We rent out inspection robots to factories and utilities for their switch rooms and plant rooms. Units are handled by strangers, knocked about in vans, and have to go out again the next day.

1. We need a wheeled, battery-powered indoor robot with a camera mast that drives itself to a cabinet and reads its dials, lamps and temperatures. We expect to buy 150 a year, at a works cost of €16,000 or less each.
2. It must turn on the spot within a 700 mm circle, wherever the cameras point, and stay under 1,500 mm high.
3. Mass: 90 kg at most. One person must be able to push a stopped robot aside.
4. It drives at 1 m/s on the flat and climbs 8 degree ramps. It must hold on such a ramp with its power off.
5. It works 8 hours on a charge, drawing 120 W on average. It charges on our docks, which have two upward spring contacts, 62 mm apart, 42 mm above the floor and 50 mm inside the robot's rear edge (48 V, 10 A).
6. It carries our two stock cameras: zoom, 46 x 58 x 92 mm, and thermal, 46 x 52 x 88 mm, 0.7 kg together. Allow 0.5 kg more at the front of the camera head for a later sensor.
7. The lenses must stop at any height from 700 to 1,100 mm, and cover their full travel in 6 s. They must turn 150 degrees to each side, and tilt 75 degrees up and down.
8. It must not drive off a stair edge, forwards or backwards. A stop button and a touch at either end must halt all motion. The height movement must keep the finger gaps of ISO 13854.
9. Motors, electronics and cameras: IP55.
10. Our workshop must swap the camera head in 15 minutes without cutting a wire, and replace damaged covers singly.

The designer's answer:

**What the site asks of the machine**

I budget 79 kg. On 8 degrees that pulls with 79 × 9.81 × sin 8° = 108 N; with rolling drag of 2% the wheels must push 123 N. I size the suspension and brakes for 10 degrees (135 N), because site ramps are rarely as drawn. The head and everything that rises with it come to about 9 kg. With the later sensor the lift raises 93 N.

**Turning inside 700 mm**

The body is 552 mm long over its bumpers. If the driven axle stood at one end, say 165 mm off centre, the far end would swing at least 276 + 165 = 441 mm: an 882 mm circle. So the two driven wheels stand at mid-length, with a castor at each corner. The bumpers then sweep a 600 mm circle.

Six wheels on a rigid frame have their own problem. With castors 165 mm ahead of the axle and 195 mm behind, the foot of an 8 degree ramp lies 12 mm below the driven wheels. Each wheel therefore hangs on a milled aluminium arm, which droops 8 degrees, or 16 mm.

**Enough grip, but not too much spring**

A coil spring (1.06 N/mm, squeezed by 92 mm) presses with 97 N at 176 mm from the pivot. At the wheel, 116 mm from it, that is 148 N; the weight of arm and motor brings it to about 185 N. A stiffer spring would take load from the castors and let them lift under braking.

The pivot lies 48 mm above the floor, so tyre pull changes the wheel's load by only 48/116 = 0.41 of itself. Parked nose-down on 8 degrees, the tyres need a friction of 108/(370 − 45) = 0.33.

Each wheel is a direct-drive hub motor of 5.5 N m. Two give 2 × 5.5/0.07 = 157 N against the 123 N needed. A geared motor could be smaller, but adds a gearbox to seal and wear. Power-off brakes of 8 N m hold 229 N.

**Raising the lenses**

A telescopic mast would need a second rail and cable loop. Under a 1,500 mm limit one fixed column is enough: it is 1,300 mm high and gives 605 mm of travel. A belt would be cheaper than a screw, but would drop the head if it broke. I take a 16 × 10 ball screw with a 100 W servo: 0.32 N m × 2π/0.01 m × 0.9 = 181 N, nearly twice the load. The screw can be driven backwards by the weight, so the servo has a brake.

An extruded aluminium spine carries a 20 mm guide rail. The head hangs from an aluminium angle that reaches through the column's slot. At the servo's 540 N peak, 0.18 m out, its 12 mm upright bends with 97 N m. Across the lower screws, (53 − 11) × 12²/6 = 1,008 mm³, that is 96 MPa, against a yield of 240 for 6061-T6. The everyday 93 N gives 17 MPa, at most 50 at a hole's edge, where fatigue allows about 95.

Each end of the travel has a buffer. If it were all rubber, 43 mm at the top and 60 mm at the foot, a runaway drive that squeezed it by half would take away the 25 mm that a finger needs, and over the lidar dome the shelf would come down to 110 − 30 = 80 mm, where a fist needs 100. So each buffer is a solid spacer with 10 mm of rubber on it. With the rubber squeezed flat, 40 − 10 = 30 mm stays free at the slot's top, 45 − 10 = 35 mm over the clamp at its foot and 110 − 10 = 100 mm over the dome.

**A head that strangers will grab**

A servo with a brake on each head axis would work, but the cost target argues against two more brakes. A stepper with a 50:1 single-start worm locks itself: the lead angle is 3.8 degrees, below the friction angle of greased steel on bronze, 5.7 degrees at a friction of 0.1. Whether it creeps when shaken in a van is to be tested. I rate each axis at 2.5 N m. Pods of 3 kg, 20 mm out of balance, plus a 0.5 kg sensor centred 100 mm ahead of the axis, ask for 1.1 N m.

The worm wheel sits on a tolerance ring that slips at 4.5 N m, so that a hand on the head doesn't break teeth. They then carry 4.5/0.02 = 225 N; their strength under that is still to be worked out. The pan axis stands 182 mm from the column's face, and the visors sweep a radius of about 178 mm.

**Edges, stopping and power**

Drop sensors beside the castors see the floor 160 mm beyond the wheels. That suits 0.3 m/s, where the robot needs about 65 mm to stand. Faster travel is allowed only forwards, while a depth camera sees 0.9 m of floor. The tyres can brake with about 200 N at a friction of 0.7, so from 1.2 m/s, with 0.15 s of delay, it stops in 0.47 m.

The stop button and both bumpers open one safety relay, which cuts all five drives and drops the brakes. The battery holds 48 V × 25 Ah = 1,200 Wh.

**Making 150 a year**

A steel injection tool for one large cover might cost €60,000, or €200 a cover over two years. I form the body covers from 3 mm ABS instead. This asks for draft, even walls and routed openings. The head and shelf covers are sintered from PA12, which needs no tool and allows closed shapes.

The floor plate is 6 mm laser-cut steel with bent tabs; the brackets on it are bent steel. Bearing blocks, clevises and arms are milled from 6061, with related bores cut in one set-up. Shafts, wheel covers and buffer spacers are turned. Only the spine and the pod tubes need extrusion dies, which are cheap. Motors, brakes, bearings, screw, rail, castors, batteries, drives and sensors are bought.

**Leads, assembly and service**

Two 3 mm leads run to the head through a drag chain of 25 mm radius, 8.3 times their diameter, to a socket under the shelf. A slip ring passes the pan axis. The camera leads coil round the hollow tilt shaft.

The floor plate gets its castors and sprung wheels first. The lift is built on a bench, stood on the floor plate and braced by two gussets. Drives, battery and posts follow, then the top plate with its electronics, the covers, and last the head.

To swap the head, the workshop removes five cover screws, one plug and four pedestal screws. With the side panels, front skirt and front cover off, the battery is reached without lifting the deck.

**Check against the brief**

1. Cost: not costed. Formed and printed covers and the self-locking worms serve it, but parts and labour must be added up against the €16,000 before release. Finding a cabinet and reading it hang on software that isn't shown, and are to be tested.
2. Met. The turning circle is 2 × (135 + 178) = 626 mm with the head turned so that a pod's corner points over the nose. The greatest height is 1,331 mm, at the worst tilt.
3. Mass: 79 kg by estimate, to be weighed. A held button frees the brakes for pushing, which takes 79 × 9.81 × 0.02 = 16 N on the flat, but needs battery power. The robot shuts down with a tenth of its charge left for this; with a dead pack the brakes would stay on. So a release battery of 24 V and 0.6 Ah hangs under the top plate: its 14 Wh free the two 14 W brakes for half an hour. It charges while the robot is on; a robot left off until both batteries are flat still holds its brakes. For that case it must get a socket for an outside 24 V supply, which isn't in the model yet.
4. Speed met forwards, at 1.2 m/s; the head comes down above 0.6 m/s, and reverse is held to 0.3 m/s. Climbing force and brakes are met. Grip is to be tested on damp painted floors. At a ramp's crest the arms rise 10 mm where 12 are wanted, so castors lift briefly: the arms' stops must allow 6.5 degrees upward instead of 5, and the crest is to be tested.
5. Met with a new pack: 1,200 Wh less the reserve is 9 hours at 120 W. Once it has lost 11% of its capacity it misses the 8 hours, and must be replaced, or be larger from the start. The contacts match the dock.
6. Both cameras fit, in pods of 79 × 89 × 108 mm inside, and the drives carry the extra 0.5 kg. Four blind M4 threads over the thermal window take the later sensor, and leave the pod sealed. A deep one could strike the column as the head turns, so its size must be checked.
7. Met: 625 to 1,230 mm with level lenses, 4.0 s at 150 mm/s, 170 degrees to each side and 90 up and down. Tilting the lenses up 75 degrees lifts them 73 mm, so they still come down to 698 mm. The margin is thin: at the worst pan and tilt a visor passes the shelf arm, which stands 6 mm proud of the column, by less than 3 mm, so a bent visor can rub. The visors must become shorter, or the pan axis move forward.
8. Edge detection and stopping are to be tested. With the head turned sideways, a pod reaches up to 37 mm beyond the front bumper and can touch first, so the front touch stop is missed in that pose. The pan axis's home sensor therefore sees its magnet with the head straight, and the controller allows forward travel only while it does; counted steps would miss a worm wheel that has slipped under a hand. A turn on the spot with the head turned isn't covered: there a pod can still touch first, and the touch stop stays missed until the pods get touch edges of their own, wired to the safety relay. The 25 mm finger gaps at both ends of the lift and the 100 mm for a fist over the lidar dome are met, even with the buffers squeezed flat.
9. To be tested. Head, pods, hub drives and electronics are sealed one by one. The covers only shed water, and the slot and underside are open, so the ball screw needs regular cleaning.
10. No wire is cut; the 15 minutes are to be tested. Each cover can be replaced singly, but not all come off alone: the front and rear covers need the side panels and their skirt off first, the deck lifts over the column only with side panels, head and shelf removed, and the column's shells need the deck off.

design.py (build123d, millimetres) builds the pieces and their assembly, and ends with product, the parts list, where each made piece names the folder of its shop programs. Its other words: bodies: what moves as one, the first standing still; joins: how the copies of a body hold; joints: a tree, each at 0 in the pose drawn; stops: copies that meet at the end of a range; couples: gears, screws, belts and cables; rolls: how it runs on the floor; springs: their two ends; cables: drawn only; order: each copy with the way it comes from, and how far; show: about six seconds of the product at work; along: threaded on before the wire is fixed; yearly: how many are made in a year; spec: the ratings, loads, sizes and flows of such a product; drives: what moves each axis; tools: tool points with their payload; unit: two parts of one bought reducer or screw. Part 1 of 5:

FILE: design.py
"""Indoor inspection robot: two hub drives on sprung arms, a ball-screw lift in a slotted column, a pan-tilt head with two cameras.

The robot looks toward -Y, its left side is +X, and the drive axle lies over the origin.
"""
import functools
import math

from build123d import *


def polar(radius, degrees, centre=(0, 0)):
    return centre[0] + radius * math.cos(math.radians(degrees)), centre[1] + radius * math.sin(math.radians(degrees))


def four(x, y):
    return [(i * x, j * y) for j in (-1, 1) for i in (1, -1)]


# ---------------------------------------------------------------- covers of the base
WALL = 3                                  # formed ABS
SEAM = 0.6                                # gap between two covers
# Plan outlines: half width, half length, corner radius, radius of the bowed ends.
BROW_PLAN = (198, 258, 108, 520)
CHEEK_PLAN = (198, 251, 108, 700)
CHIN_PLAN = (198, 254, 104, 700)
SKIRT_PLAN = (218, 266, 116, 700)
BODY_X = BROW_PLAN[0]
NOSE_Y = -BROW_PLAN[1]
DRAFT = 3                                 # degrees, on formed walls
DECK_FOOT, DECK_Z, DECK_EDGE = 272, 324, 10
# Raised middle of the deck: y, height of the crown, half width at the shoulder.
HUMP = [(-247, 323, 94), (-220, 338, 95), (-185, 351, 96), (-135, 362, 96), (-70, 369, 94), (0, 372, 91), (70, 369, 88), (140, 358, 86), (200, 341, 86),
        (240, 323, 86)]
HUMP_CROWN, HUMP_FLANK, HUMP_SHOULDER = 1100, 38, 20
BAND_END, BAND_TOP, BAND_FOOT = -160, (311, 298), (289, DECK_FOOT)   # light band: heights at the nose and at its ends
BAND_T, BAND_INSET, BAND_LAP = 3, WALL + 0.2, 7                      # it laps behind the front cover, and comes off forward with it
BAND_CORNER = 10
BROW_Z, BROW_DROOP = 281, 0.5             # crease over the front scoop: height at the nose, fall per mm
COVER_FOOT, COVER_END = 150, 114
COVER_SCREW_Y, COVER_SCREW_Z = 123, (172, 240)                       # behind the side panels
LAMP_Z, LAMP_SIZE, LAMP_BEZEL = 262, (86, 14), (102, 22)
BADGE_Z, BADGE_SIZE, BADGE_Y = 224, (80, 42), -250
EYE_Z, EYE_D, EYE_Y = 173, 18, -254
EYE_BARREL, DEPTH_CAMERA = (14, 13), (40, 24, 15)                    # the eye is a depth camera's lens
SKIRT_FOOT, SKIRT_END, SKIRT_LEAN, SKIRT_TRIM = 60, 160, 28, 7       # it is formed 7 too high, so that trimming leaves a land on its edge
SKIRT_EDGE = [(-270, 158), (-245, 162), (-215, 168), (-190, 174), (-170, 182), (-150, 195), (-130, 208)]   # y, height of its top edge
BUMPER_SIZE, BUMPER_END = (11, 24), 76    # reach and height; degrees round the corner
BUMPER_LEAD = (80, 72)                    # x, z of the hole for its lead
PANEL_TOP, PANEL_TOP_Y, PANEL_KNEE, PANEL_X = 315, 120, (161, 180), (218, 207)
PANEL_BOSS_X, PANEL_BOSS_TOP, PANEL_BOSS_Y = 221, 274, (94, 48)
PANEL_BACK, PANEL_TAPER, PANEL_EDGE, PANEL_SINK = 200.5, 35, 7, 0.8
PANEL_SCREWS = [(103, 291), (124, 70)]
ARCH_R = 53
MARKER_Z, MARKER_SIZE, MARKER_BEVEL = 232, 40, 1.5
LIDAR_Y, LIDAR_TOP, LIDAR_DOME = -200, 379, 52
COLLAR_D, COLLAR_Z, COLLAR_LEAN, COLLAR_HOLE = 64, 350, 13, 58       # rim round the lidar: its top leans by so many degrees
STOP_AT, ANTENNA_AT, ANTENNA_TOP = (140, 175), (148, 98), 556
SWITCH_AT, RELEASE_AT = (-152, 112), (-165, 72)                      # main switch and brake release
BUTTON_DEPTH, REAR_EYE_Y = 36, 255.2      # of a 22 mm button with its terminals; seat of the docking sensor
BLOCK_ANGLES, BLOCK_SCREW_R = (-22, -68), 88                         # skirt blocks round each corner

# ---------------------------------------------------------------- column
COLUMN_Y, COLUMN_TOP, COLUMN_FOOT, COLUMN_CORNER, COLUMN_EDGE = 47, 1300, 312, 14, 10
# A deep and a slim taper, with a blend between them. Sections: z, half width, y where the side ends, half width of the back, y of the back.
COLUMN_LOW = [(280, 68, 118, 40, 192), (510, 64.5, 120, 40, 187)]
COLUMN_HIGH = [(750, 59.5, 120, 44, 146), (COLUMN_TOP, 56, 108, 42, 130)]
SLOT_W, SLOT_Z = 57, (386, 1273)                                     # its top leaves a finger room over all that rises behind it
SHELL_TOP_SCREWS = [(92, 1243), (98, 1266)]                          # y, z
SHELL_FOOT_SCREWS = [(72, 326), (98, 326)]                           # under the deck
SHELL_FLOAT = 2.5                         # only the top screws hold a shell's height: it grows 1.2 more than the spine in 20 K
RIB_Z, RIB_T, RIB_FOOT, RIB_SCREW_X = (480, 760, 990), 16, 4, 20    # ribs that tie each shell to the spine's back

# ---------------------------------------------------------------- frame
FLOOR_Z, FLOOR_T, FLOOR_PLAN, FLOOR_BEND = 90, 6, (196, 256, 95, 700), 8
FLOOR_TOP = FLOOR_Z + FLOOR_T
FLOOR_TAB_X, FLOOR_TAB_W, FLOOR_TAB_FOOT = 212.7, 36, 61
TOP_Z, TOP_T, TOP_PLAN = 300, 5, (192, 242, 100, 520)
TOP_FACE = TOP_Z + TOP_T
POST_AT, POST_SIZE, POST_H = (184.2, 113), (20, 40), TOP_Z - FLOOR_TOP
POST_FACE = POST_AT[0] + POST_SIZE[0] / 2
BRACKET_T, BRACKET_BEND = 4, 4            # gussets, spring brackets and roller bracket
GUSSET_Y, GUSSET_FLANGE = (58, 215), 38
GUSSET_FOOT_SCREWS = [(72, y) for y in (75, 135, 195)]
GUSSET_WEB_SCREWS = [(y, FLOOR_TOP + POST_H / 2 + dz) for y in (68, 98) for dz in (-75, 0, 75)]
GUSSET_CABLE_HOLE = (190, 72)             # y, and height from the middle
BATTERY_SIZE, BATTERY_Y, TRAY_T = (180, 250, 152), -97, 2
STRAP_Y, STRAP_W, STRAP_SCREW_X = -135, 40, 110
STRAP_PAD, STRAP_PAD_X, STRAP_GAP = (30, 40, 4), 72, 2.8             # foam between strap and battery, squeezed by 30%
DRIVE_SIZE, DRIVE_Y, DRIVE_Z, DRIVE_HOLES = (75, 118, 33), 165, FLOOR_TOP + POST_H / 2, 55
CONTACTOR_Y, CONTACTOR_HOLES = 182, 29
CHARGER_Y, CHARGER_SIZE, CHARGER_SCREWS = 226, (120, 36, 45), [(-52, 0), (52, 0)]
CONTACT_X, CONTACT_SIZE, CONTACT_SCREWS, CONTACT_WELL = 31, (54, 34, 3), 16, 22
LUG_T, LUG_REACH, LUG_H = 0.8, 7.5, 12    # ring terminal on each contact's stud
CONTACT_LEADS = [(s * CONTACT_X, CHARGER_Y) for s in (1, -1)]
SPEAKER_Y, SPEAKER_HOLES = -70, 38
# A drop sensor hangs beside each castor, with its window level with the skirt's edge. It looks DROP_LOOK down and DROP_TOE outward, so that its
# whole beam passes under the skirt and meets the floor in the castor's track, 160 beyond the wheel.
DROP_AT, DROP_SIZE, DROP_HOLES, DROP_LOOK, DROP_TOE = (105, 228), (22, 36), 17, 30, 25
FLOOR_CABLE_HOLES = [(66, 42), (-66, 42)]
COMPUTER_Y, COMPUTER_SIZE, COMPUTER_HOLES = -88, (150, 110, 42), four(83, 35)
LIDAR_HOLES = four(24, 18)
IMU_AT, IMU_HOLES = (22, 22), [(-16, 0), (16, 0)]
# Units that hang under the top plate: place, size, distance of the two screws from the middle.
HUNG = {"24 V converter": ((128, -160), (58, 74, 30), 28), "12 V converter": ((-128, -160), (58, 74, 30), 28),
        "Router": ((-138, 0), (70, 110, 30), 45), "Safety relay": ((-128, 172), (70, 60, 40), 22),
        "Release battery": ((134, 136), (64, 38, 66), 14)}
POWER_BOARD_AT, POWER_BOARD, POWER_BOARD_HOLES = (140, -5), (76, 140), four(33, 65)
FUSE_X, FUSE_PEG = 2, (-0.6, 2.4)         # the main fuse holder's peg: offset from its row, diameter
POWER_PLUGS = {"battery": (-18, 52), "drives": (24, 24), "24 V": (24, -10), "12 V": (24, -39)}
HOOD_ROOM, HOOD_H, HOOD_WALL, HOOD_RIM, HOOD_FLANGE, HOOD_SCREWS = (80, 144), 68, 2.5, 5, 4, four(25, 83)      # 19 clear over a mated XT60
WIDE_GROMMET, NARROW_GROMMET = (20, 8), (13, 4)                      # hole and cable; an XT60 and an XT30 plug pass the holes
TOP_CABLE_HOLES, TOP_PLUG_HOLE = [(63, -4), (-63, -4), (52, -190)], 30
BUSH_HOLE, SMALL_BUSH_HOLE = 20, 13       # for the rubber cable bushes
BOARD_T, BOARD_CORNER, BOARD_SPACER = 1.6, 4, 12
PAD_D, PAD_T, THICK_PAD_T = 14, 2, 6
PRESS = 0.02                              # interference of a pressed bearing's seat; half as much on a small ring or a journal
GASKET_T, GASKET_GAP = 2, 1.4             # closed-cell foam, squeezed by 30%

# ---------------------------------------------------------------- wheels
WHEEL_R, WHEEL_X, TYRE_W, RIM_D, RIM_BORE, RIM_W = 70, 189, 42, 108, 92, 36
CAP_D, CAP_FACE, COVER_T, RIM_SCREW_R, RIM_SCREWS = 76, 32, 3, 50, 6
# Along the axle, from the tyre's middle outward
INNER_BEARING_AT, OUTER_BEARING_AT, SEAL_AT, COVER_RECESS = -31, 20, -36, 18.5
COVER_PILOT, O_RING_AT, O_RING_GROOVE = 3.7, 16.35, (1.3, 0.75)      # a 90 x 1 O-ring on each cover's pilot, squeezed by 23%
# The turning outer rings sit in P7 seats with retaining compound, and have C3 play: the seats grip until about 60 K above the shop's temperature.
INNER_SEAT, OUTER_SEAT, BEARING_BOSS = 42 - 0.03, 30 - 0.025, 51
BORE_CLIP_T, BORE_CLIP_GROOVE = 1.75, (44.5, 1.85)                   # DIN 472 42, picked to leave 0.05 of end play at most
WHEEL_SEAL = (25, 35, 4)
AXLE_D, AXLE_BORE, AXLE_END, AXLE_WINDOW, MOTOR_CABLE = 20, 9, -98, (-17, -1), 7
AXLE_WASHER = (17, 30, 3)                 # ISO 7089, 300 HV: the nut's 17 kN, at 50 N m, press on the arm with 50 MPa
CIRCLIP_T, CIRCLIP_GROOVE, WAVE_H = 1.2, (19, 1.3), 1.4              # DIN 471 20; a wave washer as fitted
CAP_RECESS, AXLE_TIP = CAP_FACE - 2.4, OUTER_BEARING_AT + 8
KEYS = {"Arm key": (-70, 22), "Stator key": (7, 12)}                 # middle, length; DIN 6885 A, 6 x 6
KEYWAY, KEY_DEPTH = (6, 12.8), 3.5                                   # width and reach from the axis in a hub; depth in the axle
STATOR_D, STATOR_W, STATOR_HUB = 84, 28, 32
ENCODER_T, ENCODER_GAP, ENCODER_RING, ENCODER_LEAD = 2, 0.5, (42, 52, 3), (22, 7)      # the board is centred on the stator's hub, the ring in the hub disc
ENCODER_RING_AT = STATOR_W / 2 + ENCODER_T + ENCODER_GAP
# Two brakes of 8 N m hold 229 N at the tyres, 1.7 times the pull of 79 kg on 10 degrees.
BRAKE_D, BRAKE_BORE, BRAKE_W, BRAKE_HOLES, DISC_SCREW_R = 80, 30, 16, four(18.5, 18.5), 25
SHROUD_D, SHROUD_GAP, V_RING_W = 92, 1, 9                            # the inner cover reaches over the brake's gap, and a V-ring on the brake runs on its face
AXLE_COLLAR, BRAKE_GROOVE = 7, (2.6, 1.55)                            # the axle's collar centres the brake, and seals its bore with a 26 x 2 O-ring
BRAKE_GAP, BRAKE_SPRING_T, AXLE_SHIM = 0.2, 0.3, 0.5                 # the shim under the axle's shoulder is picked to set the gap
ARM_X, ARM_W = 119, 28                                               # swing arm
ARM_FACE = ARM_X + ARM_W / 2 - WHEEL_X
BRAKE_O_RING_AT = ARM_FACE + AXLE_SHIM + AXLE_COLLAR / 2
# The pivot lies low and far ahead, so that the tyre's pull changes the wheel's load by only 0.41 of itself.
PIVOT = (-116, -22)                       # y and z from the axle
ARM_SWING = (-8, 5)                       # 16 of droop keep the wheels down at the foot of a 10 degree ramp
STOP_HOLE, STOP_PIN = polar(44, 17, PIVOT), polar(44, 17 + sum(ARM_SWING) / 2, PIVOT)
STOP_BUSH = (18, 24, 24)
BUSH_FLANGE, CHEEK_T, CLEVIS_Y, CLEVIS_H, CLEVIS_ROOF = 1.5, 12, (-128, -52), 44, 5
CLEVIS_GAP = ARM_W + 2 * BUSH_FLANGE + 0.4
CLEVIS_W = CLEVIS_GAP + 2 * CHEEK_T
CLEVIS_SCREWS = [(s * (CLEVIS_GAP + CHEEK_T) / 2, y) for s in (1, -1) for y in (-106, -62)]
# A long, soft spring: 185 N on each wheel on the flat and 145 at full droop. The tyres then brake with 200 N at a friction of 0.7, and need 0.43 to
# hold on 10 degrees. With more, the rear castors would lift under that force, and the front ones on the way up a ramp.
SPRING_Y, SPRING_Z, SPRING_D, SPRING_WIRE, SPRING_COILS, SPRING_FITTED, SPRING_FREE = 60, 79, 36, 2.5, 10, 70, 162
SPRING_CUP_T, SPRING_SPIGOT = 3, 9
SPRING_BRACKET_Z, SPRING_BRACKET_Y, SPRING_BRACKET_SCREWS = 166, (44, 86, 128), [(-9, 114), (9, 114)]
CASTOR_AT, CASTOR_TRAIL, CASTOR_R, CASTOR_W, CASTOR_HOLES = (146, 180), 15, 32.5, 25, four(22, 22)
ROLLER_Y, ROLLER_Z, ROLLER_R, ROLLER_W, ROLLER_SCREWS = -148, 26, 20, 14, [(-38, -10), (-38, 10)]
ROLLER_BRACKET_X = -ROLLER_W / 2 - 2

# ---------------------------------------------------------------- lift, behind the strip
STROKE, OVERTRAVEL, SCREW_Y, LEAD = 605, 3, 78, 10
RUBBER_H, TOP_SPARE = 10, 15              # rubber on each buffer's solid spacer; room at the slot's top for its squeeze
FINGER_ROOM = 25                          # ISO 13854: kept over the ball nut's screws, and over and behind the strip clamp's bar, even with the buffers flat
SPINE_X, SPINE_WALL, SPINE_Y, SPINE_TOP = 48, 8, (56, 123), 1273
# One milled seat in the floor locates rail, foot block and motor plate: each is pushed against its right flank while the screws are tightened.
SPINE_FLOOR, SPINE_SEAT, SEAT_X, SEAT_PLAY = 114.5, 116, 27, 0.3     # all the play lies at the left flank
SPINE_DOWELS, TOP_DOWELS = [(44, 82), (-44, 82)], [(44, 74), (-44, 74)]
SPINE_END_SCREWS = [(x, y) for x in (44, -44) for y in (64, 84)]
RAIL_Z, RAIL_LENGTH, RAIL_PITCH, RAIL_W, RAIL_H, RAIL_SEAT, BLOCK_H = 388, 826, 60, 20, 15.5, 7, 28      # 20 mm low-profile guide
RAIL_BORE, RAIL_COUNTERBORE = 6, 9.5      # an EGR20 rail's holes for M5, as it is sold
RAIL_HOLES = [RAIL_Z + 23 + RAIL_PITCH * k for k in range(14)]
NUT_FLANGE, NUT_BODY, NUT_SCREW_HEAD = 10, 37, 3
CARRIAGE_Z = (1046, SLOT_Z[1] - FINGER_ROOM - TOP_SPARE - OVERTRAVEL - NUT_SCREW_HEAD - NUT_FLANGE)
CARRIAGE_X, CARRIAGE_Y, LUG_Z, CHEEK_Z, CARRIAGE_RELIEF = 26.5, 58, CARRIAGE_Z[1] - NUT_BODY, (1138, 1198), 9.5
BLOCK_Z, BLOCK_L, BLOCK_HOLE_X, BLOCK_SCREW_Y = (1071, 1153), 50, 16, 83
CARRIAGE_FOOT_X, NUT_HOLES = 23, [polar(19, a) for a in (0, 45, 135, 180, 225, 315)]
PLATE_Y, PLATE_T, PLATE_SCREWS = 41, 12, [(x, z) for x in (21.5, -21.5) for z in (1145, 1188)]      # the shelf arm's upright
FOOT_BLOCK_Z, FOOT_BLOCK_H, RETAINER_T, RETAINER_HOLES, SEAT_SCREW_X = 346, 32, 3, four(17, 12), 20
MOTOR_PLATE_Z, MOTOR_PLATE_T, SERVO_FLANGE, SERVO_HOLES = 286, 12, 5, [polar(23, a) for a in (45, 225)]
TOP_BLOCK_T, COUPLING_Z = 12, MOTOR_PLATE_Z + 14
TOP_BEARING_AT, TOP_FLOAT = 3, 1          # the screw's shoulder over the spine; its bearing slides this far each way as the spine grows
BUFFER_H = SPINE_TOP - OVERTRAVEL - NUT_FLANGE - CARRIAGE_Z[1]       # both buffers stand behind the strip
FOOT_BUFFER_H = CARRIAGE_Z[0] - STROKE - OVERTRAVEL - FOOT_BLOCK_Z - FOOT_BLOCK_H
COUPLING_SCREWS = [(8.5, -3, z) for z in (21, 5)]
STRIP_Y, STRIP_W, STRIP_T, STRIP_SCREW_X = 55, 30, 1.5, 8
STRIP_SCREW_Z = (FOOT_BLOCK_Z + 24, SPINE_TOP + TOP_BLOCK_T / 2)
CLAMP_T, CLAMP_BAR, CLAMP_W, LIP_H, LIP_T = 3, (448, 472), (60, 36), 13, 4
# The limit switches lie outside the spine's right wall, where no finger gets, and feel a magnet in the carriage's foot through it. They trip with
# the magnet 8 from their middle: 2 past the stroke, 1 before the buffers.
MAGNET_LUG, LIFT_MAGNET, MAGNET_Z = (38, 14, 24), (8, 5), CARRIAGE_Z[0] + 12      # the lug's reach in x, its depth and its height
LIMIT_SIZE, LIMIT_HOLES, LIMIT_Y, LIMIT_Z = (14, 26, 5), 8, STRIP_Y + FINGER_ROOM + MAGNET_LUG[1] / 2, (MAGNET_Z - STROKE - 10, MAGNET_Z + 10)
SPINE_WINDOWS = [(33, 850), (10, 118)]                               # x, z of the ways for the head's and the motor's cables
# The head's two thin leads lie side by side in a drag chain, which rolls them at 8.3 diameters. It runs in a trough between the spine's left wall
# and a fin, 1.5 clear of the one and 2.5 of the other.
HEAD_LEAD, LEAD_PITCH = 3, 3.4
CHAIN_X, CHAIN_R, CHAIN_Z, CHAIN_FIN = 33.5, 25, 757, (24, 26, 104)
CHAIN_END, CHAIN_FLOOR, CHAIN_CABLE, CHAIN_HOLES = (10, 24, 8), 2, 4.5, [(0, -6), (0, 6)]        # an end bracket, and the leads' height in it
CHAIN_LUG_Y, CHAIN_LUG_Z = SPINE_FLOOR - 2 * CHAIN_R, CARRIAGE_Z[0] + CHAIN_END[1] / 2

# ---------------------------------------------------------------- shelf and head
PAN_Y, TILT_Z = -135, 1238
SHELF_W, SHELF_Y, SHELF_Z, SHELF_T, SHELF_WALL = 122, (-192, 0), (1097, 1129), 10, 2.8
SHELF_SIDE_SCREWS = (-126, -38)
ARM_Z, ARM_TIP, TONGUE_SCREWS = (1125, 1139), -62, [(x, y) for x in (10, -10) for y in (-24, -52)]
LEAD_X, LEAD_CHANNEL = 20.5, (8, 9.5)     # under the arm
# The head's socket hangs under the shelf plate, behind the shelf cover; its plug passes the plate's 25 mm hole
SOCKET_Y, SOCKET_Z, SOCKET_SIZE, SOCKET_HOLES, HEAD_PLUG = -80, 1110, (18, 18, 17), 14, (14.5, 36)
SOCKET_SCREWS = [(s * SOCKET_HOLES, SOCKET_Y + SOCKET_SIZE[1] / 2) for s in (1, -1)]
PEDESTAL_W, PEDESTAL_H, FLANGE_W, FLANGE_T, PEDESTAL_HOLES = 90, 37, 108, 11, four(48.5, 48.5)
# From here on the origin is where the pan and tilt axes cross.
NECK_Z, NECK_D, NECK_H, NECK_HOLES = SHELF_Z[1] + PEDESTAL_H - TILT_Z, 40, 8, [polar(15.5, a) for a in (45, 135, 225, 315)]
HEAD_X, HEAD_Y, HEAD_Z, HEAD_CORNER, HEAD_EDGE, HEAD_BOW, HEAD_WALL = 60, (-58, 91), (-63, 48), 20, 10, 250, 2.8
SHAFT_D, SHAFT_BORE, SEAL_D, SHAFT_END = 20, 13, 24, 80              # yoke, shafts and gears
YOKE_X, YOKE_Y, YOKE_Z, YOKE_CHEEK, YOKE_FLOOR, YOKE_BOSS = 57, 22, (-60, 45), 44, -52, -36
HEAD_SEAT, SEAT_DEPTH, PAN_SPACER = 32 - PRESS, 11, 4                # a 6804 bearing behind a 4 mm lip seal; the ring between the two pan bearings
SHAFT_GASKET_D, SHAFT_GASKET_SINK = 40, GASKET_GAP - (HEAD_X - HEAD_WALL - YOKE_X)
WORM_SEAT, THRUST_SEAT, WORM_SHIM = 11 - PRESS / 2, 21 - PRESS / 2, 0.2      # a 685 and a 6702 bearing; the shim is picked to leave no end play
# An Oldham coupling lies in the worm's hollow end. It floats 0.3 each way, four times what a stepper's pilot and shaft run out.
OLDHAM_D, OLDHAM_HUB, OLDHAM_DISC, OLDHAM_TENON, OLDHAM_FLOAT = 12, 5, 4.5, (2.5, 2), 0.3
MODULE, TEETH, WORM_PITCH_D, WORM_LEAD, GEAR_W, WORM_GAP, WORM_H = 0.8, 50, 12, 2.52, 8, 26.05, 22
# Each mesh is set by an eccentric pin under the worm's bracket, lapped, and packed with gear grease: 0.034 of backlash, or 0.1 degree.
WHEEL_BACKLASH, WORM_BACKLASH = 0.02, 0.01
MESH_PIN, MESH_TIP, MESH_THROW, MESH_SLOT = (7, 8), (5, 5), 0.2, 1.5                 # diameters and lengths; the tip's offset; the driver's slot
HELIX = math.degrees(math.asin(MODULE / WORM_PITCH_D))
GEAR_HUB_D, GEAR_HUB_H, GEAR_SET_Z, SLIP_SEAT, GEAR_BORE = 31, 7, 7.5, 26, 28
GEAR_CLIP_GROOVE, GEAR_CLIP_D, GEAR_RECESS = (24.9, 1.3), 31, (36, 2)        # DIN 471 26, sunk into the wheel's face with room for its lugs
SLIP_W, SLIP_Z = GEAR_W - GEAR_RECESS[1], GEAR_RECESS[1] - GEAR_W / 2        # the tolerance ring lies between that circlip and the hub's shoulder
TILT_LIMIT, LEVER_X, LEVER_SIZE, LEVER_NOSE = 95, 36, (32, 7.5), (8, 28)      # the controller stays within 90; a lever between two pins is the hard stop
TILT_PIN, TILT_PIN_R = (5, 20), 24
WORM_BRACKET_SCREWS, WORM_WALL_Y, WORM_LUG_Y = [(0, -12), (0, 12)], 24, -22.5
STEPPER_Y, STEPPER_L, STEPPER_SHAFT, STEPPER_PILOT, STEPPER_HOLES = 30.5, 52, 15, (22, 2), four(13, 13)
HEAD_COVER_SCREWS = four(47.5, 9)         # on top and underneath
NECK_PILOT, SLIP_RING = 5, (12.5, 26)
HEAD_BOARD, HEAD_BOARD_Z, HEAD_BOARD_HOLES = (108, 91), -4.5, four(50, 41.5)
HEAD_PLUGS = {"supply": (0, -9.5), "pan motor": (36, -30.5), "tilt motor": (30, 30.5), "pan home": (28, -18), "tilt home": (24, 21), "zoom": (8, 6.7),
              "thermal": (20, 2.3)}
POD_X, POD_SIZE, POD_R, POD_END, POD_BEVEL, PLUG_L = 108, (86, 138, 96), 9, 4, 1, 11
POD_WALL, POD_MOUTH = 3.5, 3              # the tube's wall as extruded, and where it is milled out for the end plates
POD_SCREWS, HUB_HOLES, HUB_SET_X = four(12, 58), [polar(19, a) for a in (45, 135, 225, 315)], 77
POD_INNER = POD_X - POD_SIZE[0] / 2
HUB_O_RING_R, HUB_GROOVE = 14.75, (2, 1.15)                          # a 28 x 1.5 O-ring between hub and tube, inside the screws, squeezed by 23%
LENS_Z, ZOOM_WINDOW, THERMAL_WINDOW, WINDOW_T, WINDOW_RING_T = -8, 48, 36, 2, 2.5
LAMP_AT, LAMP_D, LIGHT_SENSOR_AT, LIGHT_SENSOR_D, LIGHT_SENSOR_RIM = (26, 31), 15, (28, -34), 9, 13
CAMERA_PLATE, CAMERA_HOLES, CAMERA_L = (44, 70, 8), four(14, 25), {"zoom": 92, "thermal": 88}
SENSOR_HOLES = [(x, y) for x in (30, -30) for y in (20, 38)]         # for a later sensor, over the thermal window
VISOR_T, VISOR_GAP, VISOR_X, VISOR_L, VISOR_FOOT, VISOR_BEND = 1.5, 6, (-32, 47), 148, 21, 9


# ================================================================ shared geometry
def between(rows, at):
    """Reads a table of (place, value) by straight lines."""
    (a, u), (b, v) = next(((p, q) for p, q in zip(rows, rows[1:]) if at <= q[0]), rows[-2:])
    return u + (v - u) * (at - a) / (b - a)


def slope(degrees):
    return math.tan(math.radians(degrees))


def rounded(corners):
    """A face through (u, v) or (u, v, radius) corners."""
    face = Face(Wire.make_polygon([c[:2] for c in corners]))
    for u, v, radius in (c for c in corners if len(c) == 3):
        face = face.fillet_2d(radius, [face.vertices().sort_by_distance((u, v, 0))[0]])
    return face if face.normal_at().Z > 0 else -face


def slot(plane, middle, length, width):
    """A round-ended face that is long in the plane's second axis."""
    with BuildSketch(plane, mode=Mode.PRIVATE) as sketch:
        with Locations(middle):
            SlotOverall(length, width, rotation=90)
    return sketch.sketch.face()


def mirrored(corners):
    """The corners of one half, followed by those of the other."""
    return [*corners, *((-c[0], *c[1:]) for c in reversed(corners) if c[0])]


def corner_of(plan):
    """Centre of a plan's front left corner, and the angle from the nose at which that corner begins."""
    half_w, half_l, corner, bow = plan
    start = math.asin((half_w - corner) / (bow - corner))
    return (half_w - corner, bow - half_l - (bow - corner) * math.cos(start)), math.degrees(start)


def plan_arcs(plan, inset=0.0, steps=8, short=0):
    """Points on the three arcs of a plan's front, from the right side round to the left; they stop `short` degrees before the sides."""
    half_w, half_l, corner, bow = plan
    centre, start = corner_of(plan)
    left = [polar(corner - inset, start - 90 + (90 - short - start) * k / steps, centre) for k in range(steps + 1)]
    nose = [polar(bow - inset, -90 + start * (2 * k / steps - 1), (0, bow - half_l)) for k in range(steps + 1)]
    return [[(-x, y) for x, y in reversed(left)], nose, left]


def plan_face(plan, inset=0.0):
    """The whole outline, front and rear alike."""
    front = plan_arcs(plan, inset, 2)
    arcs = front + [[(-x, -y) for x, y in arc] for arc in front]
    sides = [Edge.make_line(arcs[k][-1], arcs[(k + 1) % 6][0]) for k in (2, 5)]
    return Face(Wire([*(Edge.make_three_point_arc(*arc) for arc in arcs), *sides]))


def plan_ring(plan, inset, height, end, lean=lambda z: 0):
    """The front of a plan, with drafted sides, closed across at y = -end; each point is lifted to height(y) and moved in by lean(z)."""
    lifted = lambda p, q: Vector(*p, height(p[1])) + (Vector(q) - Vector(p)) * lean(height(p[1]))
    arcs = [list(map(lifted, *pair)) for pair in zip(*(plan_arcs(plan, inset + step, short=DRAFT) for step in (0, 1)))]
    x, y, _ = arcs[2][-1]
    tails = [(s * (x - (end + y) * slope(DRAFT)), -end, height(-end)) for s in (1, -1)]
    lines = [Edge.make_line(a, b) for a, b in zip((arcs[2][-1], *tails), (*tails, arcs[0][0]))]
    return Wire([*(Edge.make_spline(arc) for arc in arcs), *lines])


def room(x, y, z):
    """A box between two values on each axis."""
    return Solid.make_box(x[1] - x[0], y[1] - y[0], z[1] - z[0], Plane((x[0], y[0], z[0])))


def across(corners, x0=-300, x1=300):
    """A prism along X through (y, z) corners."""
    return Solid.extrude(Plane.YZ.offset(x0) * rounded(corners), (x1 - x0, 0, 0))


def band_height(heights, y):
    return between([(NOSE_Y, heights[0]), (BAND_END, heights[1])], y)


def band_tilt(heights):
    return round(math.degrees(math.atan2(heights[0] - heights[1], BAND_END - NOSE_Y)), 1)


def trim_strip(y0, y1, outside=-12, inside=14, plan=BROW_PLAN):
    """A flat strip astride a cover's wall, between two values of y."""
    return (plan_face(plan, outside) - plan_face(plan, inside)) & rounded(mirrored([(300, y0), (300, y1)]))


def band_frame(heights):
    """On a sloping edge of the light band, at its end."""
    return Pos(0, BAND_END, heights[1]) * Rot(-band_tilt(heights), 0, 0)


def band_trim(heights, short=0):
    """The sloping face to which a cover is cut back, over or under the light band."""
    return band_frame(heights) * Pos(0, -BAND_END) * trim_strip(-300, BAND_END - short).face()


# ================================================================ hole features
# Each takes the way that the hole's mouth faces, and the points of the mouths.
UP, DOWN, RIGHTWARD, LEFTWARD, FORWARD, BACKWARD = (0, 0, 1), (0, 0, -1), (1, 0, 0), (-1, 0, 0), (0, -1, 0), (0, 1, 0)
PITCH = {3: 0.5, 4: 0.7, 5: 0.8, 6: 1, 8: 1.25}
CLEARANCE = {3: 3.4, 4: 4.5, 5: 5.5, 6: 6.6, 8: 9}
BELOW = (Align.CENTER, Align.CENTER, Align.MAX)
ABOVE = (Align.CENTER, Align.CENTER, Align.MIN)
LEAD_IN = 0.5


def facing(way, points):
    return [Plane(p, z_dir=way).location for p in points]


def level(points, z, centre=(0, 0)):
    return [(x + centre[0], y + centre[1], z) for x, y in points]


def drill(way, points, d, depth):
    with Locations(*facing(way, points)):
        Cylinder(d / 2, depth, align=BELOW, mode=Mode.SUBTRACT)


def drill_pointed(way, points, d, depth):
    """A shallow hole that ends in the drill's point."""
    drill(way, points, d, depth)
    with Locations(*facing(way, [Vector(p) - Vector(way) * depth for p in points])):
        Cone(0, d / 2, d / 2 / slope(59), align=BELOW, mode=Mode.SUBTRACT)


def tap(way, points, m, depth):
    """A blind thread, drilled three pitches deeper."""
    drill(way, points, m, depth)
    drill(way, points, round(m - PITCH[m] + 0.01, 1), depth + 3 * PITCH[m])


def seat(way, points, d, depth):
    """A fitting bore with its lead-in."""
    drill(way, points, d, depth)
    with Locations(*facing(way, points)):
        Cone(d / 2, d / 2 + LEAD_IN, LEAD_IN, align=BELOW, mode=Mode.SUBTRACT)


def countersink(way, points, m, depth):
    """For an ISO 10642 screw."""
    head = 1.12 * m + 0.1
    drill(way, points, CLEARANCE[m], depth)
    with Locations(*facing(way, [Vector(p) + Vector(way) * 0.2 for p in points])):
        Cone(m / 2, head + 0.2, head + 0.2 - m / 2, align=BELOW, mode=Mode.SUBTRACT)


def counterbore(way, points, m, head_depth, depth):
    """For an ISO 4762 screw."""
    drill(way, points, CLEARANCE[m], depth)
    drill(way, points, {4: 8, 5: 10}[m], head_depth)


def lathe_profile(corners):
    """Half a section through (radius, z) corners, to revolve about Z."""
    return Plane.XZ * rounded(corners)


def bent_profile(line, thickness, radius):
    """Section of a bent strip: its left face runs through the (u, v) points of the line, with square corners."""
    points = [Vector(*p) for p in line]
    ways = [(b - a).normalized() for a, b in zip(points, points[1:])]
    rights = [Vector(w.Y, -w.X) * thickness for w in ways]
    near, far = [line[0]], [tuple(points[0] + rights[0])[:2]]
    for k in range(1, len(line) - 1):
        turns_left = ways[k - 1].cross(ways[k]).Z > 0
        near.append((*line[k], radius + thickness * (not turns_left)))
        far.append((*tuple(points[k] + rights[k - 1] + rights[k])[:2], radius + thickness * turns_left))
    return rounded([*near, line[-1], tuple(points[-1] + rights[-1])[:2], *reversed(far)])


# ================================================================ formed covers
# Each *_form gives a cover's outside at inset 0, and its inside, which is the forming tool, at inset WALL.
@functools.cache
def deck_form(inset, foot=DECK_FOOT):
    def hump_section(k):
        (y0, z0, _), (y, z, half), (y1, z1, _) = HUMP[max(k - 1, 0)], HUMP[k], HUMP[min(k + 1, len(HUMP) - 1)]
        crown = z - inset * math.hypot(1, (z1 - z0) / (y1 - y0))
        half -= inset * slope(HUMP_FLANK / 2)
        shoulder, base = crown - half ** 2 / (2 * HUMP_CROWN), DECK_Z - 28
        toe = half + (shoulder - base) / slope(HUMP_FLANK)
        face = Face(Wire([Edge.make_three_point_arc((-half, shoulder), (0, crown), (half, shoulder)),
                          *Wire.make_polygon([(half, shoulder), (toe, base), (-toe, base), (-half, shoulder)], close=False).edges()]))
        face = face.fillet_2d(HUMP_SHOULDER - inset, face.vertices().group_by(Axis.Y)[-1])
        return Plane.XZ.offset(-y) * face.outer_wire()

    lean = lambda z: inset + (z - DECK_Z + DECK_EDGE) * slope(DRAFT)
    with BuildPart() as form:
        loft([Plane.XY.offset(z) * plan_face(BROW_PLAN, lean(z)) for z in (foot, DECK_Z - inset)], ruled=True)
        fillet(form.edges().group_by(Axis.Z)[-1], DECK_EDGE - inset)
        flat = Solid.extrude(Plane.XY.offset(DECK_Z - inset - 1) * plan_face(BROW_PLAN, DECK_EDGE + 0.5), (0, 0, 80))
        add(Solid.make_loft([hump_section(k) for k in range(len(HUMP))]) & flat)
    return form.part


def make_deck():
    """Top cover: its front edge is cut back over the light band, and the column, lidar, antenna and three buttons pass through it."""
    with BuildPart() as deck:
        add(deck_form(0))
        add(deck_form(WALL, DECK_FOOT - 5), mode=Mode.SUBTRACT)
        add(band_frame(BAND_TOP) * across([(-140, 0), (0, 0, BAND_CORNER), (0, -45), (-140, -45)]), mode=Mode.SUBTRACT)
        with BuildSketch(Plane.XY.offset(DECK_Z - 10)):
            add(column_opening())
            with Locations((0, LIDAR_Y)):
                Circle(COLLAR_HOLE / 2)
            with Locations(STOP_AT, SWITCH_AT, RELEASE_AT):
                Circle(22.5 / 2)                                     # IEC 60947-5-1 panel hole
            with Locations(ANTENNA_AT):
                Circle(16.5 / 2)                                     # N-type bulkhead
        extrude(amount=80, mode=Mode.SUBTRACT)
        with BuildSketch(Plane.YZ):
            with Locations(*[(s * PANEL_SCREWS[0][0], PANEL_SCREWS[0][1]) for s in (1, -1)]):
                Circle(2.5)
        extrude(amount=BODY_X + 5, both=True, mode=Mode.SUBTRACT)
    return deck.part


def cover_form(inset, spare, rings):
    """Through (plan, height) rings from the foot up; with `spare` it runs on past its edges, and its ends have draft."""
    past = lambda ring, way: (ring[0], lambda y: ring[1](y) + way * (spare + (y - NOSE_Y) * slope(DRAFT + 1)))
    rings = [past(rings[0], -1), *rings, past(rings[-1], 1)] if spare else rings
    return Solid.make_loft([plan_ring(plan, inset, height, COVER_END - spare) for plan, height in rings], ruled=True)


@functools.cache
def front_form(inset, spare=0):
    brow = lambda drop: lambda y: BROW_Z - drop - BROW_DROOP * (y - NOSE_Y)
    scoop = [(CHIN_PLAN, lambda y: COVER_FOOT), (CHEEK_PLAN, brow(30)), (CHEEK_PLAN, brow(18 - 0.4 * inset))]
    return cover_form(inset, spare, [*scoop, (BROW_PLAN, brow(-0.4 * inset)), (BROW_PLAN, lambda y: BAND_FOOT[0])])


def front_floors():
    """What is routed from the front: the flat for the badge, and the lamp's window."""
    return (Plane.XZ.offset(-BADGE_Y) * rounded(mirrored([(BADGE_SIZE[0] / 2, BADGE_Z + s * BADGE_SIZE[1] / 2, 5) for s in (-1, 1)])),
            slot(Plane((0, -240, LAMP_Z), x_dir=UP, z_dir=FORWARD), (0, 0), *LAMP_BEZEL))


def cover_screw_holes():
    with BuildSketch(Plane.YZ) as holes:
        with Locations(*[(-COVER_SCREW_Y, z) for z in COVER_SCREW_Z]):
            Circle(2.5)
    return holes.sketch


def make_front_cover():
    """White front: scooped under a brow, with the lamp window, a flat for the badge and the hole of the depth camera."""
    with BuildPart() as cover:
        add(front_form(0))
        add(front_form(WALL, 2), mode=Mode.SUBTRACT)
        edge = BAND_FOOT[1] - SEAM
        add(across([(NOSE_Y - 1, BAND_FOOT[0] - SEAM), (BAND_END, edge), (0, edge), (0, DECK_Z), (NOSE_Y - 1, DECK_Z)]), mode=Mode.SUBTRACT)
        for floor in front_floors():
            extrude(floor, amount=30, dir=FORWARD, mode=Mode.SUBTRACT)
        drill(FORWARD, [(0, NOSE_Y, EYE_Z)], EYE_D + 0.5, 20)
        extrude(cover_screw_holes(), amount=BODY_X + 5, both=True, mode=Mode.SUBTRACT)
    return cover.part


def rear_form(inset, spare=0):
    return cover_form(inset, spare, [(CHIN_PLAN, lambda y: COVER_FOOT), (BROW_PLAN, lambda y: DECK_FOOT - SEAM)])


def make_rear_cover():
    """White rear with the hole of the docking sensor, drawn facing forward"""
    with BuildPart() as cover:
        add(rear_form(0))
        add(rear_form(WALL, 2), mode=Mode.SUBTRACT)
        drill(FORWARD, [(0, NOSE_Y, EYE_Z)], EYE_D + 0.5, 20)
        extrude(cover_screw_holes(), amount=BODY_X + 5, both=True, mode=Mode.SUBTRACT)
    return cover.part


def skirt_inset(z):
    return (z - SKIRT_FOOT) * slope(DRAFT)


@functools.cache
def skirt_form(inset, foot=SKIRT_FOOT, end=SKIRT_END - 20):
    edge = lambda rise: lambda y: between(SKIRT_EDGE, y) + rise - inset * 0.3
    rings = [plan_ring(SKIRT_PLAN, inset, lambda y: foot, end, skirt_inset),
             plan_ring(SKIRT_PLAN, inset, edge(-SKIRT_LEAN), end, skirt_inset),
             plan_ring(CHIN_PLAN, inset - 2, edge(SKIRT_TRIM), end),
             plan_ring(CHIN_PLAN, inset + 10, edge(SKIRT_TRIM + 14), end),
             plan_ring(CHIN_PLAN, inset + 40, lambda y: 235 + SKIRT_TRIM, end)]
    return Solid.make_loft(rings, ruled=True)


def make_skirt():
    """Black apron round the front, and the same round the rear; its top leans in to the white cover."""
    with BuildPart() as skirt:
        add(skirt_form(0))
        add(skirt_form(WALL, SKIRT_FOOT - 2, SKIRT_END - 22), mode=Mode.SUBTRACT)
        extrude(plan_face(CHIN_PLAN, -2), amount=300, dir=(0, 0, 1), mode=Mode.SUBTRACT)
        add(across([*SKIRT_EDGE, (SKIRT_EDGE[-1][0], 300), (SKIRT_EDGE[0][0], 300)]), mode=Mode.SUBTRACT)
        split(bisect_by=Plane.XZ.offset(SKIRT_END + SEAM))
        drill(FORWARD, [(BUMPER_LEAD[0], -SKIRT_PLAN[1], BUMPER_LEAD[1])], 6, 15)
    return skirt.part


def panel_x(z):
    return between([(SKIRT_FOOT, PANEL_X[0]), (PANEL_TOP, PANEL_X[1])], z)


@functools.cache
def panel_form(inset, back=PANEL_BACK):
    def pad(corners, x0, x1, x_true, taper):
        """A tapered pad from x0 to x1 whose outline at x_true is the given one."""
        outline = rounded(mirrored(corners)).outer_wire()
        shrink = lambda x: (x - x_true) * slope(taper) + inset / math.cos(math.radians(taper))
        return Solid.make_loft([Plane.YZ.offset(x) * outline.offset_2d(-shrink(x) - 0.01) for x in (x0, x1)], ruled=True)

    tray = pad([(230, 0, 25), (230, PANEL_KNEE[1] - 18, 25), (*PANEL_KNEE, 28), (PANEL_TOP_Y, PANEL_TOP, 24)], back - 4, PANEL_X[0] + 3, PANEL_BACK,
               PANEL_TAPER)
    tray -= Solid.extrude(Plane.XZ.offset(-300) * rounded([(panel_x(0) - inset, 0), (260, 0), (260, 340), (panel_x(340) - inset, 340)]), (0, -600, 0))
    tray = tray.fillet(PANEL_EDGE - inset, max(tray.faces().filter_by(GeomType.PLANE), key=lambda f: f.normal_at().X).edges())
    boss = pad([(PANEL_BOSS_Y[0] + 6, SKIRT_FOOT - 28, 12), (PANEL_BOSS_Y[1], PANEL_BOSS_TOP, 12)], back + 1, PANEL_BOSS_X - inset, PANEL_BOSS_X, 45)
    boss = boss.fillet(PANEL_EDGE - inset, boss.faces().sort_by(Axis.X)[-1].edges())
    return (tray + boss) & room((back, 300), (-300, 300), (-20, 400))


def panel_openings():
    under, half = Plane.YZ.offset(PANEL_BOSS_X - 9), MARKER_SIZE / 2 - 3
    return {"wheel arch": slot(under, (0, WHEEL_R - 10), 2 * ARCH_R + 20, 2 * ARCH_R),
            "marker's seat": under * rounded(mirrored([(half, MARKER_Z + s * half, 4) for s in (-1, 1)]))}


def make_side_panel():
    """Black side with a raised middle over the wheel arch, the seat of the reflector and four sunk screw holes."""
    with BuildPart() as panel:
        add(panel_form(0))
        add(panel_form(WALL, PANEL_BACK - 2), mode=Mode.SUBTRACT)
        add(room((0, 300), (-SKIRT_END, SKIRT_END), (SKIRT_FOOT, 400)), mode=Mode.INTERSECT)
        for floor in panel_openings().values():
            extrude(floor, amount=20, dir=RIGHTWARD, mode=Mode.SUBTRACT)
        for y, z in PANEL_SCREWS:
            with Locations(*[Plane((panel_x(z) - PANEL_SINK, s * y, z), z_dir=(1, 0, 0)) for s in (1, -1)]):
                Cylinder(2.5, 12, mode=Mode.SUBTRACT)
                Cylinder(4.5, 5, align=(Align.CENTER, Align.CENTER, Align.MIN), mode=Mode.SUBTRACT)
    return panel.part


def column_sizes(z):
    t = min(1, max(0, between([(COLUMN_LOW[1][0], 0), (COLUMN_HIGH[0][0], 1)], z)))
    eased = t * t * (3 - 2 * t)
    low, high = ([between([(row[0], row[k]) for row in taper], z) for k in (1, 2, 3, 4)] for taper in (COLUMN_LOW, COLUMN_HIGH))
    return [a + eased * (b - a) for a, b in zip(low, high)]


def column_half(z):
    return column_sizes(z)[0]


def column_section(z, inset=0.0, seam=-2.0):
    """The left half of the column at one height; front and back fall away from the seam, for draft."""
    half, side_y, back_half, back_y = column_sizes(z)
    lean, bevel = slope(DRAFT), math.atan2(back_y - back_half * slope(DRAFT) - side_y, half - back_half)
    side_y -= inset * math.tan((math.pi / 2 - bevel) / 2)
    back_half -= inset * math.tan(bevel / 2)
    front_y, back_y, radius = COLUMN_Y + inset, back_y - inset, COLUMN_CORNER - inset
    return rounded([(seam, front_y + seam * lean), (half - inset, front_y + half * lean, radius), (half - inset, side_y, radius),
                    (back_half, back_y - back_half * lean, radius), (seam, back_y - seam * lean)])


def column_opening():
    with BuildSketch() as opening:
        half = column_section(COLUMN_FOOT, -1)
        add([half, half.mirror(Plane.YZ)])
    return opening.sketch

@functools.cache
def column_form(inset):
    through = lambda *heights: Solid.make_loft([Plane.XY.offset(z) * column_section(z, inset, -2 - inset).outer_wire() for z in heights])
    knee, waist = COLUMN_LOW[1][0], COLUMN_HIGH[0][0]
    foot, blend, cap = through(COLUMN_FOOT - 30, knee), through(*(knee + (waist - knee) * k / 6 for k in range(7))), through(waist, COLUMN_TOP + 5)
    cap = cap.split(Plane((0, 0, COLUMN_TOP - inset), z_dir=(slope(DRAFT), 0, 1)), Keep.BOTTOM)
    cap = cap.fillet(COLUMN_EDGE - inset, cap.faces().sort_by(Axis.Z)[-1].edges().filter_by(lambda e: e.center().X > 1))
    return Solid(Shell([*foot.faces().sort_by(Axis.Z)[:-1], *blend.faces().sort_by(Axis.Z)[1:-1], *cap.faces().sort_by(Axis.Z)[1:]]))


def slot_floor():
    """The slot's left edge."""
    return Plane.YZ.offset(SLOT_W / 2) * rounded([(COLUMN_Y + y, z) for y, z in ((-9, SLOT_Z[0]), (14, SLOT_Z[0]), (14, SLOT_Z[1]), (-9, SLOT_Z[1]))])


@functools.cache
def make_column_shell_left():
    """Half of the column's cover, with half of the slot. A driver reaches the ribs' screws through holes in its back"""
    with BuildPart() as shell:
        add(column_form(0))
        add(column_form(WALL), mode=Mode.SUBTRACT)
        add(room((SEAM / 2, 100), (0, 300), (COLUMN_FOOT, 1400)), mode=Mode.INTERSECT)
        extrude(slot_floor(), amount=SLOT_W / 2, dir=(-1, 0, 0), mode=Mode.SUBTRACT)
        countersink(RIGHTWARD, [(column_half(z), y, z) for y, z in SHELL_TOP_SCREWS], 3, 2 * WALL)
        drill(RIGHTWARD, [(column_half(z) + 1, y, z) for y, z in SHELL_FOOT_SCREWS], 4 + SHELL_FLOAT, 2 * WALL)
        drill(BACKWARD, [(RIB_SCREW_X, column_sizes(z)[3] + 1, z) for z in RIB_Z], 9, 3 * WALL)
    return shell.part


def make_column_shell_right():
    with BuildPart() as shell:
        add(make_column_shell_left().mirror(Plane.YZ))
    return shell.part


# ================================================================ trim
def band_outline():
    """Side view of the light band, with the laps that the covers hide."""
    ends = (NOSE_Y - 5, BAND_END + BAND_LAP)
    return [(y, band_height(BAND_FOOT, y) - BAND_LAP) for y in ends] + [(y, band_height(BAND_TOP, y) - SEAM / 2) for y in ends[::-1]]


def front_strip(inset, thickness, outline):
    """A strip that follows the brow's plan."""
    with BuildPart() as strip:
        with BuildSketch(Plane.XY.offset(COVER_FOOT)):
            add(plan_face(BROW_PLAN, inset))
            add(plan_face(BROW_PLAN, inset + thickness), mode=Mode.SUBTRACT)
        extrude(amount=DECK_Z - COVER_FOOT)
        add(across(outline), mode=Mode.INTERSECT)
    return strip.part


def make_light_band():
    return front_strip(BAND_INSET, BAND_T, band_outline())


def make_light_strip():
    middle = lambda y: (band_height(BAND_TOP, y) + band_height(BAND_FOOT, y)) / 2
    ends = (NOSE_Y - 5, BAND_END - 5)
    return front_strip(BAND_INSET + BAND_T, 2, [(y, middle(y) - 5) for y in ends] + [(y, middle(y) + 5) for y in ends[::-1]])


def make_bumper():
    """Rubber safety edge round the foot of a skirt."""
    reach, high = BUMPER_SIZE
    _, half_l, corner, bow = SKIRT_PLAN
    centre, start = corner_of(SKIRT_PLAN)

    def bead(radius, at, first, last):
        top = (radius - high * slope(DRAFT), SKIRT_FOOT + high)
        section = Face(Wire([Edge.make_three_point_arc((radius, SKIRT_FOOT), (radius + reach - 1, SKIRT_FOOT + high / 2), top),
                             Edge.make_line(top, (radius, SKIRT_FOOT))]))
        return Solid.revolve(Pos(*at) * Rot(0, 0, first) * Plane.XZ.location * section, last - first, Axis((*at, 0), UP))

    with BuildPart() as bumper:
        add(bead(bow + 0.1, (0, bow - half_l), -90 - start, -90 + start))
        add(bead(corner + 0.1, centre, start - 90, BUMPER_END - 90))
        add(bead(corner + 0.1, (-centre[0], centre[1]), -90 - BUMPER_END, -90 - start))
    return bumper.part


def make_skirt_block():
    """Bonded inside a skirt's corner and screwed to the floor plate; its origin is the corner's centre"""
    wall = lambda z: SKIRT_PLAN[2] - WALL - 0.1 - skirt_inset(FLOOR_TOP + z)
    with BuildPart() as block:
        revolve(Rot(0, 0, -7) * lathe_profile([(BLOCK_SCREW_R - 8, 0), (wall(0), 0), (wall(26), 26), (wall(26) - 5, 26), (wall(26) - 12, 14),
                                               (BLOCK_SCREW_R - 8, 14)]), Axis.Z, 14)
        drill(DOWN, [(BLOCK_SCREW_R, 0, 0)], 3.2, 14)
    return block.part


def make_lamp_bezel():
    """White frame of the front lamp, flush with the scoop."""
    with BuildPart() as bezel:
        with BuildSketch(Plane.XZ.offset(242)):
            with Locations((0, LAMP_Z)):
                SlotOverall(LAMP_BEZEL[0] - 0.4, LAMP_BEZEL[1] - 0.4)
                SlotOverall(LAMP_SIZE[0] + 0.4, LAMP_SIZE[1] + 0.4, mode=Mode.SUBTRACT)
        extrude(amount=20)
        add(front_form(0), mode=Mode.INTERSECT)
    return bezel.part


def make_lidar_collar():
    """White rim round the dome; it lies on the deck, and its spigot is bonded into the hole."""
    post = lambda d: Solid.make_cylinder(d / 2, 50, Plane((0, LIDAR_Y, DECK_Z + 4)))
    rim = post(COLLAR_D).split(Plane((0, LIDAR_Y, COLLAR_Z), z_dir=(0, -slope(COLLAR_LEAN), 1)), Keep.BOTTOM)
    rim = rim.fillet(2.5, rim.edges().sort_by(Axis.Z)[-1:])
    with BuildPart() as collar:
        add(rim)
        add(Pos(0, 0, 0.15) * deck_form(0), mode=Mode.SUBTRACT)
        add(rim & post(COLLAR_HOLE - 0.3))
        add(post(LIDAR_DOME + 1), mode=Mode.SUBTRACT)
    return collar.part


def make_sensor_bezel():
    with BuildPart() as bezel:
        revolve(lathe_profile([(7.1, -10), (EYE_D / 2 - LEAD_IN, -10), (EYE_D / 2 + 0.1, -9.4), (EYE_D / 2 + 0.1, 0), (12, 0), (12, 0.8), (11, 1.8),
                               (7.1, 1.8)]))
    return bezel.part


def make_side_marker():
    """Amber reflector with a bevelled edge; its plug is bonded into the side panel."""
    with BuildPart() as marker:
        with BuildSketch():
            RectangleRounded(MARKER_SIZE, MARKER_SIZE, 3)
        extrude(amount=4)
        chamfer(marker.edges().group_by(Axis.Z)[-1], MARKER_BEVEL)
        with BuildSketch():
            RectangleRounded(MARKER_SIZE - 6.5, MARKER_SIZE - 6.5, 4)
        extrude(amount=-WALL)
    return marker.part


def shell_boss_length(z):
    return round(column_half(z) - WALL - SPINE_X - 0.05, 1)


def shell_boss(z, d, hole):
    """Bonded inside a column shell, between it and the spine"""
    with BuildPart() as boss:
        Cylinder(d / 2, shell_boss_length(z), align=ABOVE)
        Hole(hole / 2)
    return boss.part


def make_short_boss():
    return shell_boss(SHELL_TOP_SCREWS[1][1], 10, CLEARANCE[3])


def make_long_boss():
    return shell_boss(SHELL_FOOT_SCREWS[0][1], 12, 4 + SHELL_FLOAT)


def shell_rib(z):
    """Bonded inside a column shell, either way up. It grips the spine's side, and its screw is drawn snug in a slot"""
    (front, back), side = SPINE_Y, SPINE_X + 0.2
    spine = [(-10, 0), (side - 7, 0), (side - 7, front - 0.3), (side, front - 0.3), (side, back - 12), (side - 8, back), (10, back), (10, 300), (-10, 300)]
    with BuildPart() as rib:
        with BuildSketch():
            add(column_section(z + RIB_T / 2, WALL + 0.05))
            add(rounded(spine), mode=Mode.SUBTRACT)
            with Locations((RIB_SCREW_X, back + RIB_FOOT)):
                Rectangle(9, 80, align=(Align.CENTER, Align.MIN), mode=Mode.SUBTRACT)
        extrude(amount=RIB_T / 2, both=True)
        extrude(slot(Plane.XZ.offset(-back), (RIB_SCREW_X, 0), CLEARANCE[4] + SHELL_FLOAT, CLEARANCE[4]), amount=RIB_FOOT, dir=BACKWARD, mode=Mode.SUBTRACT)
    return rib.part


def make_lower_rib():
    return shell_rib(RIB_Z[0])


def make_middle_rib():
    return shell_rib(RIB_Z[1])


def make_upper_rib():
    return shell_rib(RIB_Z[2])


# ================================================================ frame
def both_sides(points):
    return [(s * x, y) for s in (1, -1) for x, y in points]


def shifted(points, dx=0, dy=0):
    return [(x + dx, y + dy) for x, y in points]


def skirt_block_places():
    """Centre of the corner and direction of each skirt block: the front skirt's four, then the rear's."""
    x, y = corner_of(SKIRT_PLAN)[0]
    front = [((x, y), a) for a in BLOCK_ANGLES] + [((-x, y), 180 - a) for a in BLOCK_ANGLES]
    return front + [((-x, -y), a + 180) for (x, y), a in front]


CASTOR_SCREWS = [p for at in four(*CASTOR_AT) for p in shifted(CASTOR_HOLES, *at)]
SKIRT_SCREWS = [polar(BLOCK_SCREW_R, a, centre) for centre, a in skirt_block_places()]
STRAP_SCREWS = both_sides([(STRAP_SCREW_X, STRAP_Y)])
CONTACTOR_SCREWS, SPEAKER_SCREWS = both_sides([(CONTACTOR_HOLES, CONTACTOR_Y)]), both_sides([(SPEAKER_HOLES, SPEAKER_Y)])
DROPS = [Pos(x, y, FLOOR_Z) * Rot(0, 0, 180 * (y > 0) - math.copysign(DROP_TOE, x * y)) * Rot(180, 0, 0) for x, y in four(*DROP_AT)]
DROP_SCREWS = [tuple((drop * Pos(s * DROP_HOLES, 0)).position)[:2] for drop in DROPS for s in (1, -1)]
HUNG_SCREWS = [(x, y + s * holes) for (x, y), _, holes in HUNG.values() for s in (1, -1)]


def make_floor_plate():
    """Carries everything; it is cut away round each wheel and arm, and four tabs hang down for the side panels."""
    tab_y = PANEL_SCREWS[1][0]
    well = [(230, -78), (160, -78, 6), (160, CLEVIS_Y[1], 6), (101, CLEVIS_Y[1], 6), (92, -26, 6), (92, 26, 6), (97, 36, 6), (97, 84, 6), (230, 84)]
    with BuildPart() as plate:
        with BuildSketch():
            add(plan_face(FLOOR_PLAN))
            add([rounded([(s * c[0], *c[1:]) for c in well]) for s in (1, -1)], mode=Mode.SUBTRACT)
            for points, d in ((four(*POST_AT), CLEARANCE[8]), (both_sides(shifted(CLEVIS_SCREWS, ARM_X)), CLEARANCE[6]), (FLOOR_CABLE_HOLES, BUSH_HOLE),
                              (CONTACT_LEADS, SMALL_BUSH_HOLE)):
                with Locations(*points):
                    Circle(d / 2, mode=Mode.SUBTRACT)
        extrude(amount=FLOOR_T)
        tab = bent_profile([(FLOOR_PLAN[0] - 1, FLOOR_T), (FLOOR_TAB_X, FLOOR_T), (FLOOR_TAB_X, FLOOR_TAB_FOOT - FLOOR_Z)], FLOOR_T, FLOOR_BEND)
        for turn in (0, 180):
            for y in (tab_y, -tab_y):
                extrude(Rot(0, 0, turn) * Plane.XZ.offset(y).location * tab, amount=FLOOR_TAB_W / 2, both=True)
        for points, d in ((CASTOR_SCREWS + both_sides(shifted(SPRING_BRACKET_SCREWS, ARM_X)), 6), (STRAP_SCREWS + shifted(ROLLER_SCREWS, 0, ROLLER_Y), 5),
                          (CONTACTOR_SCREWS + SPEAKER_SCREWS + DROP_SCREWS, 4), (shifted(CHARGER_SCREWS, 0, CHARGER_Y), CLEARANCE[5]),
                          (SKIRT_SCREWS + both_sides(GUSSET_FOOT_SCREWS), CLEARANCE[4]), (SPINE_DOWELS, 4)):
            drill(UP, level(points, FLOOR_T), d, FLOOR_T)
        for s in (1, -1):
            drill((s, 0, 0), [(s * FLOOR_TAB_X, y, PANEL_SCREWS[1][1] - FLOOR_Z) for y in (tab_y, -tab_y)], 4, FLOOR_T)
    return plate.part


def make_top_plate():
    """Braces the spine, and carries the electronics above and below."""
    with BuildPart() as plate:
        with BuildSketch():
            add(plan_face(TOP_PLAN))
            add(rounded(mirrored([(SPINE_X + 2.5, SPINE_Y[0] - 7, 3), (SPINE_X + 2.5, 160, 6)])), mode=Mode.SUBTRACT)
            for points, d in ((four(*POST_AT), CLEARANCE[8]), (TOP_CABLE_HOLES, BUSH_HOLE),
                              ([STOP_AT, SWITCH_AT, RELEASE_AT, ANTENNA_AT], TOP_PLUG_HOLE)):
                with Locations(*points):
                    Circle(d / 2, mode=Mode.SUBTRACT)
        extrude(amount=TOP_T)
        drill(UP, level(HUNG_SCREWS + both_sides(GUSSET_FOOT_SCREWS), TOP_T), CLEARANCE[4], TOP_T)
        drill(UP, level(shifted(COMPUTER_HOLES, 0, COMPUTER_Y) + shifted(HOOD_SCREWS, *POWER_BOARD_AT), TOP_T), 4, TOP_T)
        drill(UP, level(shifted(LIDAR_HOLES, 0, LIDAR_Y) + shifted(IMU_HOLES, *IMU_AT), TOP_T), CLEARANCE[3], TOP_T)
        drill(UP, level(POWER_BOARD_HOLES, TOP_T, POWER_BOARD_AT), 3, TOP_T)
    return plate.part
